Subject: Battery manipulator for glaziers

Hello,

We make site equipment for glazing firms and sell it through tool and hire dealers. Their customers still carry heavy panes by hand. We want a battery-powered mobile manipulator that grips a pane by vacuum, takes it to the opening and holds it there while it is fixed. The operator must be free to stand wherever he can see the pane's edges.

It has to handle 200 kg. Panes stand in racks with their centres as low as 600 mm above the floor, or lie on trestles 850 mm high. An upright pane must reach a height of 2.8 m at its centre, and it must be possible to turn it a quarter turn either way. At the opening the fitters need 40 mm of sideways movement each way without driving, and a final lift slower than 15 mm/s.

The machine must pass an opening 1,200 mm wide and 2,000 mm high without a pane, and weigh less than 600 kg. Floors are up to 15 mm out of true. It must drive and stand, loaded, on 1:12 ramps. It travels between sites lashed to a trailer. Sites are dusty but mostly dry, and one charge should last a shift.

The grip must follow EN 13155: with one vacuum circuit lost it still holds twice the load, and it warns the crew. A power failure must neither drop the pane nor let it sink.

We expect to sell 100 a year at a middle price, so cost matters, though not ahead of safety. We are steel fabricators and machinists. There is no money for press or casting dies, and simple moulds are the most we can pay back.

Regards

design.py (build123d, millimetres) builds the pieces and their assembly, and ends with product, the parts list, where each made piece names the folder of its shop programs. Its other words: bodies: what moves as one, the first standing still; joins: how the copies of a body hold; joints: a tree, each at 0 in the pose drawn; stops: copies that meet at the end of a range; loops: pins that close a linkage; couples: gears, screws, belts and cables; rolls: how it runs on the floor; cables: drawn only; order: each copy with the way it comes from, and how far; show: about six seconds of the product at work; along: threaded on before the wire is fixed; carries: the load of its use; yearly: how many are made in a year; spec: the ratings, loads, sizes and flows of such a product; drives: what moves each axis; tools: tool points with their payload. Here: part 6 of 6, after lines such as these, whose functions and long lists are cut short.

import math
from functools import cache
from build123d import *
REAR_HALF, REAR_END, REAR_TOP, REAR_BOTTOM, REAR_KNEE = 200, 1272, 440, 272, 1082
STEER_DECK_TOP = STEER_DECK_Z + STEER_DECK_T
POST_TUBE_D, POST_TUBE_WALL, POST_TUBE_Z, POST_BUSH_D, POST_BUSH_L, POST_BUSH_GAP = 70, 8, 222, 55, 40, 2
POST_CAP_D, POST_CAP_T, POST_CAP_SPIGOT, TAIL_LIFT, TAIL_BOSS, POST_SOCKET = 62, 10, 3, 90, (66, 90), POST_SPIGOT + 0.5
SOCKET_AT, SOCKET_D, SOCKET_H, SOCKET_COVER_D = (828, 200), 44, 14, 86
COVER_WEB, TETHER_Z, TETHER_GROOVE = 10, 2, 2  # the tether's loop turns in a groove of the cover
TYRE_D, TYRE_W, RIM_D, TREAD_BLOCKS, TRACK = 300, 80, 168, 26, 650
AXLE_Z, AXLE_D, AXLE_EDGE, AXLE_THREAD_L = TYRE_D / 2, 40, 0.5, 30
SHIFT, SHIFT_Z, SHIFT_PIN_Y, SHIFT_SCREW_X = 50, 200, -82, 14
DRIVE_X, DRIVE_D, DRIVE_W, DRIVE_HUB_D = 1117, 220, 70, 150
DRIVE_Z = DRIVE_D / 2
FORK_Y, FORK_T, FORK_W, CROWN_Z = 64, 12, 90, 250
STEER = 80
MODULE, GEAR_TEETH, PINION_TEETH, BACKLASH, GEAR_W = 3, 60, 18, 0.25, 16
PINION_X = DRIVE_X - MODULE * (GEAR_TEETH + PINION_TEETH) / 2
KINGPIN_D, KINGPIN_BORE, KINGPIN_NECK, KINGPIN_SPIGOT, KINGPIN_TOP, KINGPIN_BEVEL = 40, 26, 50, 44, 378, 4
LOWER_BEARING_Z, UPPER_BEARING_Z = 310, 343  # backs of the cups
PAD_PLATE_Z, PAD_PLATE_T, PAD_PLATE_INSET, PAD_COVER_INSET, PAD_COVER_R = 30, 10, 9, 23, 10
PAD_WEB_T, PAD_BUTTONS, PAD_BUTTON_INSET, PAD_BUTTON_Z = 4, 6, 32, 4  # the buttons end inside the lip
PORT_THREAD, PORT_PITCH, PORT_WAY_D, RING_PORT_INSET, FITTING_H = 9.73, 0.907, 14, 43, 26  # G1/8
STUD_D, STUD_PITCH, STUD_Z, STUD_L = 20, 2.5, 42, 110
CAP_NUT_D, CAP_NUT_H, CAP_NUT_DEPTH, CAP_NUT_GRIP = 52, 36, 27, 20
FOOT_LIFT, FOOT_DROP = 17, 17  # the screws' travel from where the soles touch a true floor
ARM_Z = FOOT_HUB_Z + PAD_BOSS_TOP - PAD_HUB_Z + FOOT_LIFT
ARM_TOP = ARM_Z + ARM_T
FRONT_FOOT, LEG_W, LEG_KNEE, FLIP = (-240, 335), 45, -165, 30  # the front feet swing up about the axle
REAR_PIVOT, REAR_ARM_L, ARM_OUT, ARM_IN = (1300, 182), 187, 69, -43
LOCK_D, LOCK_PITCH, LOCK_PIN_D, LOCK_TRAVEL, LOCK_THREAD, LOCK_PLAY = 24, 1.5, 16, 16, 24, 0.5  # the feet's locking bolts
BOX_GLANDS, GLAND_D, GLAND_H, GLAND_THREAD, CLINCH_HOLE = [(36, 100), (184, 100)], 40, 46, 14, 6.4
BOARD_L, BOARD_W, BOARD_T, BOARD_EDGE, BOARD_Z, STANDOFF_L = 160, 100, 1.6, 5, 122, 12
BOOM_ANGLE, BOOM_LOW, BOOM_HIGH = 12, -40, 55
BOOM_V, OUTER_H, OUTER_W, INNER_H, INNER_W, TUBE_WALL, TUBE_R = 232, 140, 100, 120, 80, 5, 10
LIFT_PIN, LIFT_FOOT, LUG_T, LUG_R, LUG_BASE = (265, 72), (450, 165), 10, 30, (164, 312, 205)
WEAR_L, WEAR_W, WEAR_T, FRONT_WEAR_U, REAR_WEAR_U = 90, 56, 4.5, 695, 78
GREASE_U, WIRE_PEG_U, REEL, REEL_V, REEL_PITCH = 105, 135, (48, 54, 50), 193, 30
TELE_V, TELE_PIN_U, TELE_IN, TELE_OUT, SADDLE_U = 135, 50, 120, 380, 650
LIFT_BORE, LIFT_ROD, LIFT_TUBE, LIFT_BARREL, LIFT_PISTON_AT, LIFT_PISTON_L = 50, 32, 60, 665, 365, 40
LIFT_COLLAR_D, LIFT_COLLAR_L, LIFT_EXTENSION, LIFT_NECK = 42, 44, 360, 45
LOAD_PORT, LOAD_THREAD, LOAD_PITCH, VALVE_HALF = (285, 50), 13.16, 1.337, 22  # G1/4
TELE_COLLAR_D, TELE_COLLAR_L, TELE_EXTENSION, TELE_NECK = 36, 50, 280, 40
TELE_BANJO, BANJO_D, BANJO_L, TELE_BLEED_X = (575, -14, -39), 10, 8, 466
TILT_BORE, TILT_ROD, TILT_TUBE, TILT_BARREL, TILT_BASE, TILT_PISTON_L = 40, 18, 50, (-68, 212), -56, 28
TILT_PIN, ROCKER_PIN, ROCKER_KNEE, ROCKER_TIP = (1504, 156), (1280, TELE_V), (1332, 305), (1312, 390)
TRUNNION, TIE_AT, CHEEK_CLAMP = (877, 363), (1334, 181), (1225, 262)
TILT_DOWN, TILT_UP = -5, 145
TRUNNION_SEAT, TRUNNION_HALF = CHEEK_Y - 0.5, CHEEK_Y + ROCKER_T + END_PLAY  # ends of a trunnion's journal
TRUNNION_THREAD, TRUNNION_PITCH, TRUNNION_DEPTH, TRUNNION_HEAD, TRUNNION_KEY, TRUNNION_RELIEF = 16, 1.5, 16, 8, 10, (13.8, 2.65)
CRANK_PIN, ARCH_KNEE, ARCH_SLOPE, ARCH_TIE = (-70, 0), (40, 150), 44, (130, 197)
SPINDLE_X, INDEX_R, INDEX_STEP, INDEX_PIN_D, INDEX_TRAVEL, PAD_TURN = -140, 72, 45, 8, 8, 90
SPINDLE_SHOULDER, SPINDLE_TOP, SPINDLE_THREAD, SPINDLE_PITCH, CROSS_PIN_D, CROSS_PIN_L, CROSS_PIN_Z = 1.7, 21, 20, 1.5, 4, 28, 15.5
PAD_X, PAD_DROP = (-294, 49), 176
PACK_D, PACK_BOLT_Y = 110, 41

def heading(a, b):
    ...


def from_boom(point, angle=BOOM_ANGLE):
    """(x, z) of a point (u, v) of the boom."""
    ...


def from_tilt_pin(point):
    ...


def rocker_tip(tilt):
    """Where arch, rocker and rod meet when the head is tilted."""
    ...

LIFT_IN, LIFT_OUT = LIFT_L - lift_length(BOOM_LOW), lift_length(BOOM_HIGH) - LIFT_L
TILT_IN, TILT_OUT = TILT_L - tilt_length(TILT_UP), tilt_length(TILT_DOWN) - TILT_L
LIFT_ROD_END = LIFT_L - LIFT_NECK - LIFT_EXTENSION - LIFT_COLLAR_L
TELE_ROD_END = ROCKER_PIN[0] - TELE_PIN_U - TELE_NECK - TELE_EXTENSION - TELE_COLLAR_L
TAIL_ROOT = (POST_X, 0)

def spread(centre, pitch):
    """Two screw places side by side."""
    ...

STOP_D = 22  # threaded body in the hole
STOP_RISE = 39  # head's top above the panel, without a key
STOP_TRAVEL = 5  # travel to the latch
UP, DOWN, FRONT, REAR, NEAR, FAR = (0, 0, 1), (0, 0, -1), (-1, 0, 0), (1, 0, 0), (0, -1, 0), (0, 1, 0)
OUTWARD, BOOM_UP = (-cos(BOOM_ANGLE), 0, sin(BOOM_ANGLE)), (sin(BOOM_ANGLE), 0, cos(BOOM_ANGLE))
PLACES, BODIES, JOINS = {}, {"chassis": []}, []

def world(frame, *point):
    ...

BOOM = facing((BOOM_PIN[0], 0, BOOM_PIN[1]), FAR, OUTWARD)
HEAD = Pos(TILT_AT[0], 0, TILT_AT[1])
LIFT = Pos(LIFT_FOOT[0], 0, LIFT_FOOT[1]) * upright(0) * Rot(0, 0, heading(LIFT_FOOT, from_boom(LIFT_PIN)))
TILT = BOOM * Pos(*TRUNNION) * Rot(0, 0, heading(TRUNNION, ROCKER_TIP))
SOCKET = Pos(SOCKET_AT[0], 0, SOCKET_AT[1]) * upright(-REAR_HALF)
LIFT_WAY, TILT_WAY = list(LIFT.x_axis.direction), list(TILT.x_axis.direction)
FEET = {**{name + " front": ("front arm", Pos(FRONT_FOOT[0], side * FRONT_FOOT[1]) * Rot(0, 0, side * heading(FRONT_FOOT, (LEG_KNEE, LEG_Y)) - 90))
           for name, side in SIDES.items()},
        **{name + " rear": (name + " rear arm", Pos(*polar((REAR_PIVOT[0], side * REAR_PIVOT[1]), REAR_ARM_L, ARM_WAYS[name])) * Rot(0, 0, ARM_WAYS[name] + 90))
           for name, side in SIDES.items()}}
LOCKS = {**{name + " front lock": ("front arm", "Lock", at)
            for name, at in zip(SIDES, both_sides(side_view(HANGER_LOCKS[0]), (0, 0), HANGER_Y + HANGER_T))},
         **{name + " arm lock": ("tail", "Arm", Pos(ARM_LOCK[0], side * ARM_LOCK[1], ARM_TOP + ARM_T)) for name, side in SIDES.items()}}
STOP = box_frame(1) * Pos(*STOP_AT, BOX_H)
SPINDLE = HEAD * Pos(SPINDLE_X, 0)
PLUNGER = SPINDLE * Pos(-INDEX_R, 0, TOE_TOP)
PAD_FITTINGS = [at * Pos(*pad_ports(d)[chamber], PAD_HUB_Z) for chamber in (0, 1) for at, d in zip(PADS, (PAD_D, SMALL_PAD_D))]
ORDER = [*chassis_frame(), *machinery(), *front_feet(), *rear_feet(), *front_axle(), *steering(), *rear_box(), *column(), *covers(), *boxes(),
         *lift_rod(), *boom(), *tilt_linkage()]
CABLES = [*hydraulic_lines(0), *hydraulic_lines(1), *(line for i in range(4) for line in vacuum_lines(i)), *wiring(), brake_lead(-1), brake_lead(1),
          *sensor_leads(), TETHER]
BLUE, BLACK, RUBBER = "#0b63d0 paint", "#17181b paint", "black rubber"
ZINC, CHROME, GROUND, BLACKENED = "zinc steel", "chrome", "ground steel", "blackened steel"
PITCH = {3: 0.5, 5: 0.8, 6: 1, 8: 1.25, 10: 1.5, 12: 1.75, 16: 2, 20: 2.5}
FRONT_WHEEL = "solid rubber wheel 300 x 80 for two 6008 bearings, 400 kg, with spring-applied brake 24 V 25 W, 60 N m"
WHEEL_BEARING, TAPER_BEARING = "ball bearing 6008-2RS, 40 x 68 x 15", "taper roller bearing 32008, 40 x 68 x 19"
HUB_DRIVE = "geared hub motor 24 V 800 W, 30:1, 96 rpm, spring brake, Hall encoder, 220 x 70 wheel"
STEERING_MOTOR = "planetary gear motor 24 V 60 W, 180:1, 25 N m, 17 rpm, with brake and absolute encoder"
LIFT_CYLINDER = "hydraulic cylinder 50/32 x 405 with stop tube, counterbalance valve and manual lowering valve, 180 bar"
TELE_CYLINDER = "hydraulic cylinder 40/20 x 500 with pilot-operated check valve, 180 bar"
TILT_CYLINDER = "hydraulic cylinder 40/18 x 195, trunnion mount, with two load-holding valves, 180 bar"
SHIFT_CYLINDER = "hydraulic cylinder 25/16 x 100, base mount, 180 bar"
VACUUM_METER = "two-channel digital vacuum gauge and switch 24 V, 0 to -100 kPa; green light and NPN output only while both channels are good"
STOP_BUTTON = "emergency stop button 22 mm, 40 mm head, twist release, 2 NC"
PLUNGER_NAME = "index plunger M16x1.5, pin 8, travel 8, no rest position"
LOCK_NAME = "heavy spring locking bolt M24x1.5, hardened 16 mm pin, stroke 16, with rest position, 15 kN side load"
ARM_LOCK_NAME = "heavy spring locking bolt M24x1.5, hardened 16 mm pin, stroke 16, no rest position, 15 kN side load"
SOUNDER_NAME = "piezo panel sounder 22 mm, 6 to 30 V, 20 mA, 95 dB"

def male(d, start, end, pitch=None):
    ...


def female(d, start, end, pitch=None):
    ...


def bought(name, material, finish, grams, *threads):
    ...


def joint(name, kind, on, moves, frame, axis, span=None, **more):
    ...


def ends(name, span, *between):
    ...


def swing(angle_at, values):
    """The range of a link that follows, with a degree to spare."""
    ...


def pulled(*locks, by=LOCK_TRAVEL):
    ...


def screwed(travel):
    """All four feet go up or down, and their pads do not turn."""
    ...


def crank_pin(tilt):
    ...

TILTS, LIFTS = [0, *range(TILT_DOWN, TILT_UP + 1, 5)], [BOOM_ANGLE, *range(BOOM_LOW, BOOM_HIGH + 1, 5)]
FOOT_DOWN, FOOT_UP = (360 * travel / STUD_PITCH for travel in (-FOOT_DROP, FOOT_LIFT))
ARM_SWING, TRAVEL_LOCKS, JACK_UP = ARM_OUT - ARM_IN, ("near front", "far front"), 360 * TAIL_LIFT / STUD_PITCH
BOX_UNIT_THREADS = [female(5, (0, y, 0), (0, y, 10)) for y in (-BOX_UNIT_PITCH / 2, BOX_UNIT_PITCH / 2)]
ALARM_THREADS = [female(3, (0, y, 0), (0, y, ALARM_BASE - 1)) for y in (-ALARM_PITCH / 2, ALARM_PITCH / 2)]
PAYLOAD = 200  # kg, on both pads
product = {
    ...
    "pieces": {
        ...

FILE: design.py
        "Rim screw": {"bought": "ISO7380 M5x10", "finish": ZINC},
        "Holder screw": {"bought": "ISO7380 M5x10", "finish": ZINC},
        "Switch screw": {"bought": "ISO7380 M5x30"},
        "Frame screw": {"bought": "ISO7380 M5x6", "finish": ZINC},
        "Arch screw": {"bought": "ISO7380 M8x10", "finish": ZINC},
        "Head screw": {"bought": "ISO10642 M8x16", "finish": ZINC},
        "Wire peg": {"bought": "ISO7380 M5x25"},
        "Chain screw": {"bought": "ISO7380 M8x30", "finish": ZINC},
        "Long chain screw": {"bought": "ISO7380 M8x60", "finish": ZINC},
        "Black cap screw": {"bought": "ISO10642 M8x20"},
        "Cap screw": {"bought": "ISO10642 M8x20", "finish": ZINC},
        "Long cap screw": {"bought": "ISO10642 M8x30", "finish": ZINC},
        "Collar screw": {"bought": "ISO4026 M8x12"},
        "Pinion screw": {"bought": "ISO4026 M6x10"},
        "Axle stud": {"bought": "ROD M20x45"},
        "Pad stud": {"bought": "ROD M20x110"},
        "Tray rod": {"bought": "ROD M8x235"},
        "Clinch nut": {"bought": "CLINCH M5"},
        "Guard screw": {"bought": "ISO4762 M6x12"},
        "Tray nut": {"bought": "ISO7040 M8"},
        "Stop dowel": {"bought": "ISO2338 12x40"},
        "Spindle nut": bought("castle nut DIN 937, M20 x 1.5", "steel", ZINC, 35, female(SPINDLE_THREAD, (0, 0, 13), (0, 0, 0), SPINDLE_PITCH)),
        "Spindle pin": bought("spring pin ISO 8752, 4 x 28", "spring steel", BLACKENED, 2),
        "Jack pin": bought("spring pin ISO 8752, 4 x 28", "spring steel", BLACKENED, 2),
        "Jack crank": bought("crank handle 63 with fold-away grip, bore 18, cross drilled", "steel", BLACK, 150),
        "Post bush": bought("wrapped composite bush 50 x 55 x 40", "bronze", "bronze", 125),
        "Grease nipple": bought("grease nipple DIN 71412 A, M6, short thread", "steel", ZINC, 3, male(6, (0, 0, 0), (0, 0, 0.5 - TUBE_WALL))),
        "Thrust washer": bought("composite thrust washer 18 x 32 x 1.5", "bronze", "bronze", 6),
        "Axle bush": bought("wrapped composite bush 40 x 44 x 40", "bronze", "bronze", 80),
        "Boom bush": bought("flanged composite bush 35 x 39 x 26, flange 47", "bronze", "bronze", 55),
        "Head bush": bought("flanged composite bush 25 x 28 x 16.5, flange 35", "bronze", "bronze", 19),
        "Crank bush": bought("wrapped composite bush 20 x 23 x 15", "bronze", "bronze", 12),
        "Short bush": bought("wrapped composite bush 20 x 23 x 10", "bronze", "bronze", 8),
        "Rocker bush": bought("wrapped composite bush 25 x 28 x 10", "bronze", "bronze", 10),
        "Kingpin liner": bought("ribbed nylon push-in bush for a 26 mm bore", "PA6", "black plastic", 2),
        "Wheel bearing outer ring": bought(WHEEL_BEARING, "bearing steel 100Cr6", GROUND, 125),
        "Wheel bearing inner ring": bought(WHEEL_BEARING, "bearing steel 100Cr6", GROUND, 65),
        "Kingpin bearing cup": bought(TAPER_BEARING, "bearing steel 100Cr6", GROUND, 89),
        "Kingpin bearing cone": bought(TAPER_BEARING, "bearing steel 100Cr6", GROUND, 181),
        "Kingpin seal": bought("rotary shaft seal 50 x 72 x 8, type AS, nbr", "rubber", RUBBER, 37),
        "Kingpin nut": bought("bearing nut KM8, M40 x 1.5", "steel", BLACKENED, 85, female(KINGPIN_D, (0, 0, 9), (0, 0, 0), 1.5)),
        "Front tyre": bought(FRONT_WHEEL, "rubber", RUBBER, 3900),
        "Front rim": bought(FRONT_WHEEL, "cast iron", "#70747a paint", 2900),
        "Wheel brake": bought(FRONT_WHEEL, "steel", BLACK, 3300),
        "Drive motor": bought(HUB_DRIVE, "steel", BLACK, 11500,
                              *(male(STUD_D, (0, 0, s * (FORK_Y + FORK_T)), (0, 0, s * (FORK_Y + FORK_T + CAP_NUT_GRIP))) for s in (-1, 1))),
        "Drive rim": bought(HUB_DRIVE, "cast iron", "#70747a paint", 3200),
        "Drive tyre": bought(HUB_DRIVE, "polyurethane rubber", RUBBER, 950),
        "Steering motor": bought(STEERING_MOTOR, "steel", BLACK, 2100),
        "Steering shaft": bought(STEERING_MOTOR, "steel", GROUND, 90),
        "Lift cylinder": bought(LIFT_CYLINDER, "steel", BLACK, 7600,
                                female(LOAD_THREAD, (*LOAD_PORT, -VALVE_HALF), (*LOAD_PORT, 14 - VALVE_HALF), LOAD_PITCH)),
        "Lift rod": bought(LIFT_CYLINDER, "steel, hard chromed", CHROME, 4700, male(20, (LIFT_ROD_END, 0, 0), (LIFT_ROD_END + LIFT_COLLAR_L + 32, 0, 0))),
        "Lift eye": bought("bushed cross-tube rod end M20 for a 25 mm pin", "steel", BLACK, 1050, male(20, (-LIFT_NECK, 0, 0), (-LIFT_NECK - 32, 0, 0))),
        "Telescope cylinder": bought(TELE_CYLINDER, "steel", BLACK, 5100, female(BANJO_D, TELE_BANJO, (*TELE_BANJO[:2], TELE_BANJO[2] + BANJO_L + 2), 1)),
        "Banjo bolt": bought("banjo bolt M10 x 1 with captive seal", "steel", ZINC, 12, male(BANJO_D, (0, 0, 0), (0, 0, -BANJO_L), 1)),
        "Telescope rod": bought(TELE_CYLINDER, "steel, hard chromed", CHROME, 1950, male(12, (TELE_ROD_END, 0, 0), (TELE_ROD_END + TELE_COLLAR_L + 20, 0, 0))),
        "Telescope eye": bought("bushed rod end M12 for a 25 mm pin", "steel", ZINC, 220, male(12, (-TELE_NECK, 0, 0), (-TELE_NECK - 20, 0, 0))),
        "Tilt cylinder": bought(TILT_CYLINDER, "steel", BLACK, 2600,
                                *(female(TRUNNION_THREAD, (0, 0, s * TRUNNION_SEAT), (0, 0, s * (TRUNNION_SEAT - TRUNNION_DEPTH - 0.6)), TRUNNION_PITCH)
                                  for s in (-1, 1))),
        "Tilt rod": bought(TILT_CYLINDER, "steel, hard chromed", "#30333a paint", 1050),
        "Shift cylinder": bought(SHIFT_CYLINDER, "steel", BLACK, 850, *(female(8, (0, y, 0), (13, y, 0)) for y in (-SHIFT_SCREW_X, SHIFT_SCREW_X))),
        "Shift rod": bought(SHIFT_CYLINDER, "steel, hard chromed", CHROME, 350),
        "Power pack": bought("hydraulic power pack 24 V 1500 W, 3.5 l/min, relief 170 bar, 2 l tank, with start relay", "steel and aluminium",
                             "#55585e paint", 14500, *(female(10, (PACK_D / 2, y, 0), (PACK_D / 2 - 20, y, 0)) for y in (-PACK_BOLT_Y, PACK_BOLT_Y))),
        "Valve manifold": bought("hydraulic valve block, four 4/3 solenoid valves 24 V 20 W, and a proportional bypass flow valve 24 V 20 W, "
                                 "0.1 to 3.5 l/min, G1/4", "aluminium", "aluminium", 4600),
        "Battery": bought("sealed lead-acid battery 12 V 80 Ah, 260 x 170 x 210", "lead in ABS", "#3a3d42 plastic", 24000),
        "Vacuum pump": bought("diaphragm vacuum pump 24 V 45 W, 30 l/min, -90 kPa, with intake filter, water trap and check valve", "aluminium",
                              "aluminium", 900),
        "Vacuum tank": bought("vacuum reserve tank 0.75 l with a non-return valve toward the pump", "steel", "#55585e paint", 800),
        "Motor controller": bought("traction and steering motor controller 24 V 90 A, with four brake outputs", "aluminium", "aluminium", 750),
        "Charger": bought("battery charge controller 24 V 10 A", "aluminium", "aluminium", 700),
        "Contactor": bought("main contactor 24 V 150 A", "PA6", "black plastic", 420),
        "Fuse box": bought("battery fuse box with three ways: 150 A, 20 A and 15 A", "PA6", "black plastic", 170),
        "Isolator": bought("battery isolator switch 24 V 200 A", "PA6", "red plastic", 190, *(female(5, (0, y, 0), (0, y, -10)) for y in (-24, 24))),
        "Charging socket": bought("charging socket 30 V 16 A, three poles, brass M8 insert for its cover", "PA6", "black plastic", 110,
                                  female(8, (0, 0, SOCKET_H), (0, 0, SOCKET_H - 14))),
        "Vacuum valve": bought("3/2 vacuum solenoid valve 24 V 6 W, gripping when unpowered, with filter, water trap and a gauge port on the pad's side",
                               "aluminium", "aluminium", 330, *BOX_UNIT_THREADS),
        "Arming switch": bought("mechanical vacuum switch 30 V 1 A, closes at -20 kPa, push-in for 4 mm tube", "PA6", "black plastic", 35, *ALARM_THREADS),
        "Cell holder": bought("spring clip holder with contacts for one 9 V block", "PA6", "black plastic", 14, *ALARM_THREADS),
        "Alarm cell": bought("9 V block battery, lithium, not rechargeable, 1.2 Ah", "steel case with cells", "grey plastic", 33),
        "Radio receiver": bought("radio remote receiver 24 V with stub aerial, serial output, monitored stop relay and two-button release relay",
                                 "ABS", "#d8a018 plastic", 160, *BOX_UNIT_THREADS),
        "Fuse block": bought("fuse block 24 V with a 15 A blade fuse", "PA6", "black plastic", 90, *BOX_UNIT_THREADS),
        "Vacuum meter": bought(VACUUM_METER, "ABS", "white plastic", 110),
        "Meter clip": bought(VACUUM_METER, "ABS", "black plastic", 10),
        "Stop body": bought(STOP_BUTTON, "PA6", "grey plastic", 14, male(22, (0, 0, -0.5), (0, 0, -13), 1.5)),
        "Stop head": bought(STOP_BUTTON, "PA6", "red plastic", 14),
        "Stop nut": bought(STOP_BUTTON, "PA6", "grey plastic", 4, female(22, (0, 0, -2), (0, 0, -8), 1.5)),
        "Stop contacts": bought(STOP_BUTTON, "PA6", "grey plastic", 28),
        "Index plunger": bought(PLUNGER_NAME, "steel", BLACKENED, 35, male(16, (0, 0, -1), (0, 0, -26), 1.5)),
        "Index pin": bought(PLUNGER_NAME, "steel pin with a PA6 knob", "black plastic", 35),
        "Lock plunger": bought(LOCK_NAME, "steel", ZINC, 70, male(LOCK_D, (0, 0, 0), (0, 0, -LOCK_THREAD), LOCK_PITCH)),
        "Lock pin": bought(LOCK_NAME, "steel pin with a PA6 knob", "black plastic", 105),
        "Arm plunger": bought(ARM_LOCK_NAME, "steel", ZINC, 70, male(LOCK_D, (0, 0, 0), (0, 0, -LOCK_THREAD), LOCK_PITCH)),
        "Arm pin": bought(ARM_LOCK_NAME, "steel pin with a PA6 knob", "black plastic", 105),
        "Foot switch": bought("inductive proximity switch 24 V, 12 mm barrel, flush, 4 mm range, three-wire PNP, IP67", "brass", "nickel", 25),
        "Switch clamp": bought("mounting clamp for a 12 mm sensor, two M5 screws", "PBT", "black plastic", 16),
        "Load sensor": bought("pressure transmitter 24 V, 0 to 250 bar, 0.5 to 4.5 V out, G1/4", "stainless steel", "stainless steel", 80,
                              male(LOAD_THREAD, (0, 0, 0), (0, 0, -12), LOAD_PITCH)),
        "Boom sensor": bought("draw-wire length sensor 1 m with inclinometer, 24 V, two 0.5 to 4.5 V outputs", "PA6", "black plastic", 190,
                              *(female(5, (0, 0, y), (10, 0, y)) for y, _ in spread((0, 0), REEL_PITCH))),
        "Sounder": bought(SOUNDER_NAME, "ABS", "black plastic", 40, male(STOP_D, (0, 0, -0.5), (0, 0, -14), 1.5)),
        "Sounder nut": bought(SOUNDER_NAME, "PA6", "black plastic", 4, female(STOP_D, (0, 0, -2), (0, 0, -8), 1.5)),
        "Pad fitting": bought("straight push-in fitting G1/8 for 8 mm tube, with internal hexagon and captive O-ring", "brass", "nickel", 18,
                              male(PORT_THREAD, (0, 0, 0), (0, 0, -8), PORT_PITCH)),
        "Pipe clamp": bought("low twin pipe clamp for 10 mm, one M5 screw", "aluminium", "aluminium", 45),
        "Hose clamp": bought("low four-line clamp for 8 mm tube, one M5 screw", "aluminium", "aluminium", 70),
        "Front grommet": bought("rubber grommet 44 x 50 x 6", "rubber", RUBBER, 8),
        "Rear grommet": bought("rubber grommet 44 x 50 x 8", "rubber", RUBBER, 9),
        "Lead grommet": bought("rubber grommet 8 x 14 x 8", "rubber", RUBBER, 2),
        "Deck grommet": bought("rubber grommet 8 x 14 x 12", "rubber", RUBBER, 2),
        "Edge trim": bought("rubber edge trim grommet for 3 mm sheet, 425 long", "rubber", RUBBER, 11),
        "Lashing sleeve": bought("spacer sleeve 13 x 20 x 50", "steel", BLACKENED, 70),
        "Cable gland": bought("cable gland M40 x 1.5 with a multi-hole insert, nylon", "PA6", "black plastic", 80,
                              male(GLAND_D, (0, 0, 0), (0, 0, -GLAND_THREAD), 1.5)),
        "Gland nut": bought("gland lock nut M40 x 1.5, nylon", "PA6", "black plastic", 10, female(GLAND_D, (0, 0, 9.5), (0, 0, 0), 1.5)),
        "Board standoff": bought("hexagon standoff M3x12", "brass", "brass", 2, female(3, (0, 0, STANDOFF_L), (0, 0, 0))),
        "Box spacer": bought("spacer sleeve 6.4 x 16 x 15", "steel", ZINC, 20),
        "Chain washer": bought("heavy washer DIN 7349, 8.4 x 21 x 4", "steel", ZINC, 9),
        "Chain spacer": bought("spacer sleeve 8.4 x 18 x 10", "steel", ZINC, 16),
        "Long chain spacer": bought("spacer sleeve 8.4 x 18 x 42", "steel", ZINC, 66),
        "Nose chain": bought("link chain DIN5685-A 6 x 24, 25 links, zinc-plated", "mild steel", ZINC, 445),
        "Head chain": bought("link chain DIN5685-A 6 x 24, 7 links, zinc-plated", "mild steel", ZINC, 125),
    },
    "bodies": BODIES,
    "joins": JOINS,
    # The hoses and the front pad's handwheel keep the pad beam to half a turn; the head has no sideways slew
    "joints": [
        joint("side shift", "slide", "chassis", "axle", Pos(0, 0, AXLE_Z), FAR, [-SHIFT, SHIFT]),
        joint("near wheel", "hinge", "axle", "near wheel", Pos(0, -TRACK / 2, AXLE_Z), FAR, holds_by=["Wheel brake-1", "Front rim-1"]),
        joint("far wheel", "hinge", "axle", "far wheel", Pos(0, TRACK / 2, AXLE_Z), FAR, holds_by=["Wheel brake-2", "Front rim-2"]),
        joint("steering", "hinge", "chassis", "fork", Pos(DRIVE_X, 0, UPPER_BEARING_Z), UP, [-STEER, STEER]),
        joint("steering pinion", "hinge", "chassis", "pinion", Pos(PINION_X, 0, STEER_DECK_TOP), UP),
        joint("travel", "hinge", "fork", "drive wheel", Pos(DRIVE_X, 0, DRIVE_Z), FAR),
        joint("lift", "hinge", "chassis", "boom", BOOM, FAR, [BOOM_LOW - BOOM_ANGLE, BOOM_HIGH - BOOM_ANGLE]),
        joint("lift barrel", "hinge", "chassis", "lift barrel", LIFT, FAR, swing(lambda a: heading(LIFT_FOOT, from_boom(LIFT_PIN, a)), LIFTS)),
        joint("lift rod", "slide", "lift barrel", "lift rod", LIFT * Pos(LIFT_BARREL, 0), LIFT_WAY, [-LIFT_IN, LIFT_OUT]),
        joint("telescope", "slide", "boom", "inner boom", BOOM * Pos(FRONT_WEAR_U, BOOM_V), OUTWARD, [-TELE_IN, TELE_OUT]),
        joint("tilt", "hinge", "inner boom", "head", HEAD, FAR, [TILT_DOWN, TILT_UP]),
        joint("rocker", "hinge", "inner boom", "rocker", BOOM * Pos(*ROCKER_PIN), FAR,
              swing(lambda t: heading(from_tilt_pin(ROCKER_PIN), rocker_tip(t)), TILTS)),
        joint("arch", "hinge", "rocker", "arch", BOOM * Pos(*ROCKER_TIP), FAR,
              swing(lambda t: heading(crank_pin(t), rocker_tip(t)) - heading(from_tilt_pin(ROCKER_PIN), rocker_tip(t)), TILTS)),
        joint("tilt barrel", "hinge", "inner boom", "tilt barrel", TILT, FAR, swing(lambda t: heading(rocker_tip(t), from_tilt_pin(TRUNNION)), TILTS)),
        joint("tilt rod", "slide", "tilt barrel", "tilt rod", TILT * Pos(TILT_BARREL[1], 0), TILT_WAY, [-TILT_IN, TILT_OUT]),
        joint("index pin", "slide", "head", "index pin", PLUNGER, UP, [0, INDEX_TRAVEL], holds_by=["Index plunger-1", "Index pin-1"]),
        joint("pad rotation", "hinge", "head", "pads", SPINDLE, UP, [-PAD_TURN, PAD_TURN], after={"index pin": INDEX_TRAVEL},
              holds_by=["Index pin-1", "Pad beam-1"]),
        joint("stop button", "slide", "chassis", "stop button", STOP * Pos(0, 0, STOP_RISE), DOWN, [0, STOP_TRAVEL], holds_by=["Stop body-1", "Stop head-1"]),
        joint("socket cover", "screw", "chassis", "socket cover", SOCKET * Pos(0, 0, SOCKET_H), NEAR, [0, 360 * COVER_WEB / PITCH[8]], pitch=PITCH[8],
              comes_out=True),
        joint("front arm", "hinge", "chassis", "front arm", Pos(0, 0, AXLE_Z), FAR, [0, FLIP], after=pulled("near front", "far front"),
              holds_by=["Lock pin-1", "Nose side-1"]),
        joint("jack", "hinge", "chassis", "jack", Pos(*TAIL_ROOT, REAR_TOP), DOWN, [0, JACK_UP]),
        joint("tail", "slide", "chassis", "tail", Pos(*TAIL_ROOT, POST_TUBE_Z + POST_BUSH_L), UP, [0, TAIL_LIFT]),
        joint("far rear arm", "hinge", "tail", "far rear arm", Pos(*REAR_PIVOT, ARM_TOP), UP, [0, ARM_SWING], after=pulled("far arm"),
              holds_by=["Arm pin-2", "Rear arm-2"]),
        joint("near rear arm", "hinge", "tail", "near rear arm", Pos(REAR_PIVOT[0], -REAR_PIVOT[1], ARM_TOP), UP, [0, ARM_SWING],
              after={**pulled("near arm", "far arm"), "far rear arm": ARM_SWING}, holds_by=["Arm pin-1", "Rear arm-1"]),
        *(joint(name, "slide", on, name, at, at.z_axis.direction, [0, LOCK_TRAVEL], holds_by=[f"{kind} plunger-{i % 2 + 1}", f"{kind} pin-{i % 2 + 1}"])
          for i, (name, (on, kind, at)) in enumerate(LOCKS.items())),
        *(joint(name + " foot", "screw", arm, name + " foot", at * Pos(0, 0, ARM_Z), UP, [FOOT_DOWN, FOOT_UP], pitch=STUD_PITCH) for name, (arm, at) in FEET.items()),
        *(joint(name + " swivel", "hinge", name + " foot", name + " pad", at * Pos(0, 0, ARM_Z - FOOT_LIFT), UP) for name, (_, at) in FEET.items()),
    ],
    "stops": [
        *ends("side shift", [-SHIFT, SHIFT], "Shift rod-1", "Shift cylinder-1"),
        *ends("telescope", [-TELE_IN, TELE_OUT], "Telescope rod-1", "Telescope cylinder-1"),
        *ends("pad rotation", [-PAD_TURN], "Stop dowel-2", "Head-1"), *ends("pad rotation", [PAD_TURN], "Stop dowel-1", "Head-1"),
        *ends("front arm", [0], "Rest screw-1", "Floor-1"), *ends("front arm", [FLIP], "Front arm-1", "Floor-1"),
        *ends("tail", [0, TAIL_LIFT], "Guide sleeve-1", "Post tube-1"),
        *ends("near rear arm", [0], "Long dowel-1", "Tail bar-1"), *ends("near rear arm", [ARM_SWING], "Foot dowel-1", "Tail bar-1"),
        *ends("far rear arm", [ARM_SWING], "Long dowel-2", "Tail bar-1"), *ends("far rear arm", [0], "Foot dowel-2", "Tail bar-1"),
        *(stop for i, (name, arm) in enumerate(zip(FEET, ("Front arm-1", "Front arm-1", "Rear arm-1", "Rear arm-2")), 1)
          for stop in ends(name + " foot", [FOOT_DOWN], f"Handwheel-{i}", arm) + ends(name + " foot", [FOOT_UP], f"Foot hub-{i}", arm)),
    ],
    "loops": [
        {"between": ["lift rod", "boom"], "at": world(BOOM, *LIFT_PIN), "axis": FAR},
        {"between": ["arch", "head"], "at": world(HEAD, CRANK_PIN[0], 0, CRANK_PIN[1]), "axis": FAR},
        {"between": ["tilt rod", "arch"], "at": world(BOOM, *ROCKER_TIP), "axis": FAR},
    ],
    "couples": [{"follows": "steering pinion", "drive": "steering", "ratio": -GEAR_TEETH / PINION_TEETH, "between": ["Steering pinion-1", "Steering gear-1"]},
                {"follows": "tail", "drive": "jack", "ratio": STUD_PITCH / 360, "between": ["Tail post-1", "Jack screw-1"]}],
    # The cylinders are rated at 160 bar and peak at 170, on their weaker side (the lift on its full bore) and shortest lever, before friction.
    # The flow valve ramps each from its full speed down to 0.1 l/min, which lifts the pane 6 mm a second; spare oil returns at the load's pressure.
    # A cylinder has no brake: its load-holding valves, or for the side shift the closed spool, lock the oil in
    "drives": [
        {"joint": "travel", "by": ["Drive motor-1", "Drive rim-1"], "rated": 70, "peak": 180, "speed": 575, "brake": True},
        {"joint": "steering", "by": ["Steering motor-1", "Steering shaft-1"], "rated": 80, "peak": 140, "speed": 30, "brake": True},
        {"joint": "side shift", "by": ["Shift cylinder-1", "Shift rod-1"], "rated": 4600, "peak": 4900, "speed": 15, "brake": True},
        {"joint": "lift", "by": ["Lift cylinder-1", "Lift rod-1"], "rated": 5430, "peak": 5770, "speed": 6, "brake": True},
        {"joint": "telescope", "by": ["Telescope cylinder-1", "Telescope rod-1"], "rated": 15000, "peak": 16000, "speed": 46, "brake": True},
        {"joint": "tilt", "by": ["Tilt cylinder-1", "Tilt rod-1"], "rated": 640, "peak": 680, "speed": 10, "brake": True},
    ],
    # Each pad has a centre and a ring chamber; each of the four has its own hose, grip valve, tank, non-return valve and gauge channel.
    # At -80 kPa they pull 12 kN and bear 6 kN of shear, 3 times the payload. A chamber that is worse than -75 kPa puts out the green light,
    # stops lifting and calls the sounder. At that level any three still bear 3.9 kN of shear: EN 13155's factor of two.
    # The payload needs 1.6 times its weight to tip the robot forward; from the load and boom sensors the board stops lifting and reaching at 1.1 times.
    # It lets the boom above 25 degrees only with both front pins home, the tail wound right down and both rear arms swung out; a foot whose own
    # screw was left up then meets the floor within 4.3 degrees of lean. Travel and side shift work only below that, at a crawl with the boom run out.
    # It lets the boom below -30 degrees only when run right out, which keeps the pads off the nose; they then reach a low pane that stands upright.
    # Panes are taken upright from a rack, or flat from trestles 0.7 m high or more, with the nose under them; not from a pallet or the floor.
    # The front brakes hold 800 N at the tyres, and a 1:12 ramp asks 610. Raised for travel, the feet are 107 clear: 29 degrees ahead and 15 behind.
    "tools": [{"on": "Pad beam-1", "at": world(SPINDLE, 0, 0, -PAD_DROP), "payload_kg": PAYLOAD}],
    "rolls": {"along": list(FRONT), "wheels": [["near wheel", "Front tyre-1"], ["far wheel", "Front tyre-2"], ["travel", "Drive tyre-1"]]},
    "carries": [{"on": ["Pad plate-1", "Small pad plate-1"], "newtons": PAYLOAD * 9.81}],
    # Rails, all 24 V from two 12 V 80 Ah batteries in series:
    #   main, 150 A fuse: battery, fuse box, isolator, contactor, in 25 mm2; it feeds the power pack (80 A) and the motor controller (90 A peak).
    #   control, 20 A fuse: isolator, fuse box, 4 mm2, then a 15 A fuse and the valve board (plug "supply"); it stays live after a stop.
    #     The board has a fuse for each branch: vacuum 1 and vacuum 2 (4 A each: pump and gauge), drives (7.5 A), and logic, radio and sensors (2 A).
    #   logic, 5 V 0.5 A: made on the valve board.
    #   charge, 15 A fuse: socket, 10 A charge controller, fuse box, batteries, in 2.5 mm2.
    # Hub motor (40 A): motor controller, two 10 mm2 leads through the kingpin; its brake (1 A) and Hall encoder by the third lead.
    # Steering motor (4 A), its brake and encoder: motor controller, one 7 mm cable. The controller listens on plug "traction".
    # Front wheel brakes (1 A each): motor controller, one lead each through the nose; they bite when the current is off.
    # Power pack relay and contactor coil (1 A each): plug "relays". Eight valve coils, two at a time, and the flow valve (0.83 A each): plug "valves".
    # Vacuum pumps (1.9 A each): plug "pumps". Vacuum valves (0.25 A each, in pairs) and the gauges' switches: plug "vacuum". Radio receiver: plug "radio".
    # Load sensor, boom sensor, the two front pins' switches in series, and the tail's and both rear arms' in series: plug "sensors".
    # Sounder (20 mA): plug "alarm"; the board keeps it quiet, so low vacuum, a low battery, overload or a dead board sound it. It is fed from
    # the 2 A branch, and from a 9 V cell through two vacuum switches in parallel, one on each pad's centre: with a pane on the pads it
    # calls when the supply fails, and without one the robot is switched off in silence and the cell is cut off. The board reads the cell at each grip.
    # Stop chain: the button's two contacts in series (plug "stop"), then the receiver's stop relay (plug "radio stop"). It feeds the contactor,
    # the pack's relay and the valve coils, so it cuts every drive and the brakes fall in. The vacuum valves vent only through that chain,
    # the receiver's two-button release relay and their own switch on the board. Without power, the lift cylinder's knob lets the boom down.
    # Oil: pack, valve block, two lines to each cylinder. Vacuum: two pumps, each with a two-channel gauge and a line to each pad.
    # Hose unions and tees, cable lugs, the radio handset and the board's firmware are left out
    "cables": CABLES,
    "order": ORDER,
    "show": [
        {"move": {**screwed(FOOT_LIFT), **pulled(*TRAVEL_LOCKS)}, "seconds": 0.3},
        {"move": {"front arm": FLIP, "jack": JACK_UP}, "seconds": 0.5},
        {"move": pulled(*TRAVEL_LOCKS, by=0), "seconds": 0.1},
        {"move": {"roll": 300}, "seconds": 0.8},
        {"move": {"telescope": TELE_OUT, "lift": -32, "tilt": 32}, "seconds": 1.2},
        {"move": {"lift": 0, "tilt": 90, "index pin": INDEX_TRAVEL}, "seconds": 1},
        {"move": {"pad rotation": PAD_TURN, "side shift": SHIFT, "steering": 45}, "seconds": 0.8},
        {"move": {"index pin": 0, **pulled(*TRAVEL_LOCKS, "far arm")}, "seconds": 0.1},
        {"move": {"front arm": 0, "jack": 0, "far rear arm": ARM_SWING}, "seconds": 0.6},
        {"move": {**screwed(0), **pulled(*TRAVEL_LOCKS, "far arm", by=0)}, "seconds": 0.3},
        {"move": {"lift": 40, "tilt": 140}, "seconds": 1.3},
    ],
    "spec": {
        "grams": 500000,
        "volts": 24,
        "flows": [{"of": "air", "bar": 0.8, "bore": 4, "in": world(at, 0, 0, 1 - PAD_PLATE_T - PAD_WEB_T), "out": world(at, 0, 0, FITTING_H - 2)}
                  for at in PAD_FITTINGS],
    },
}
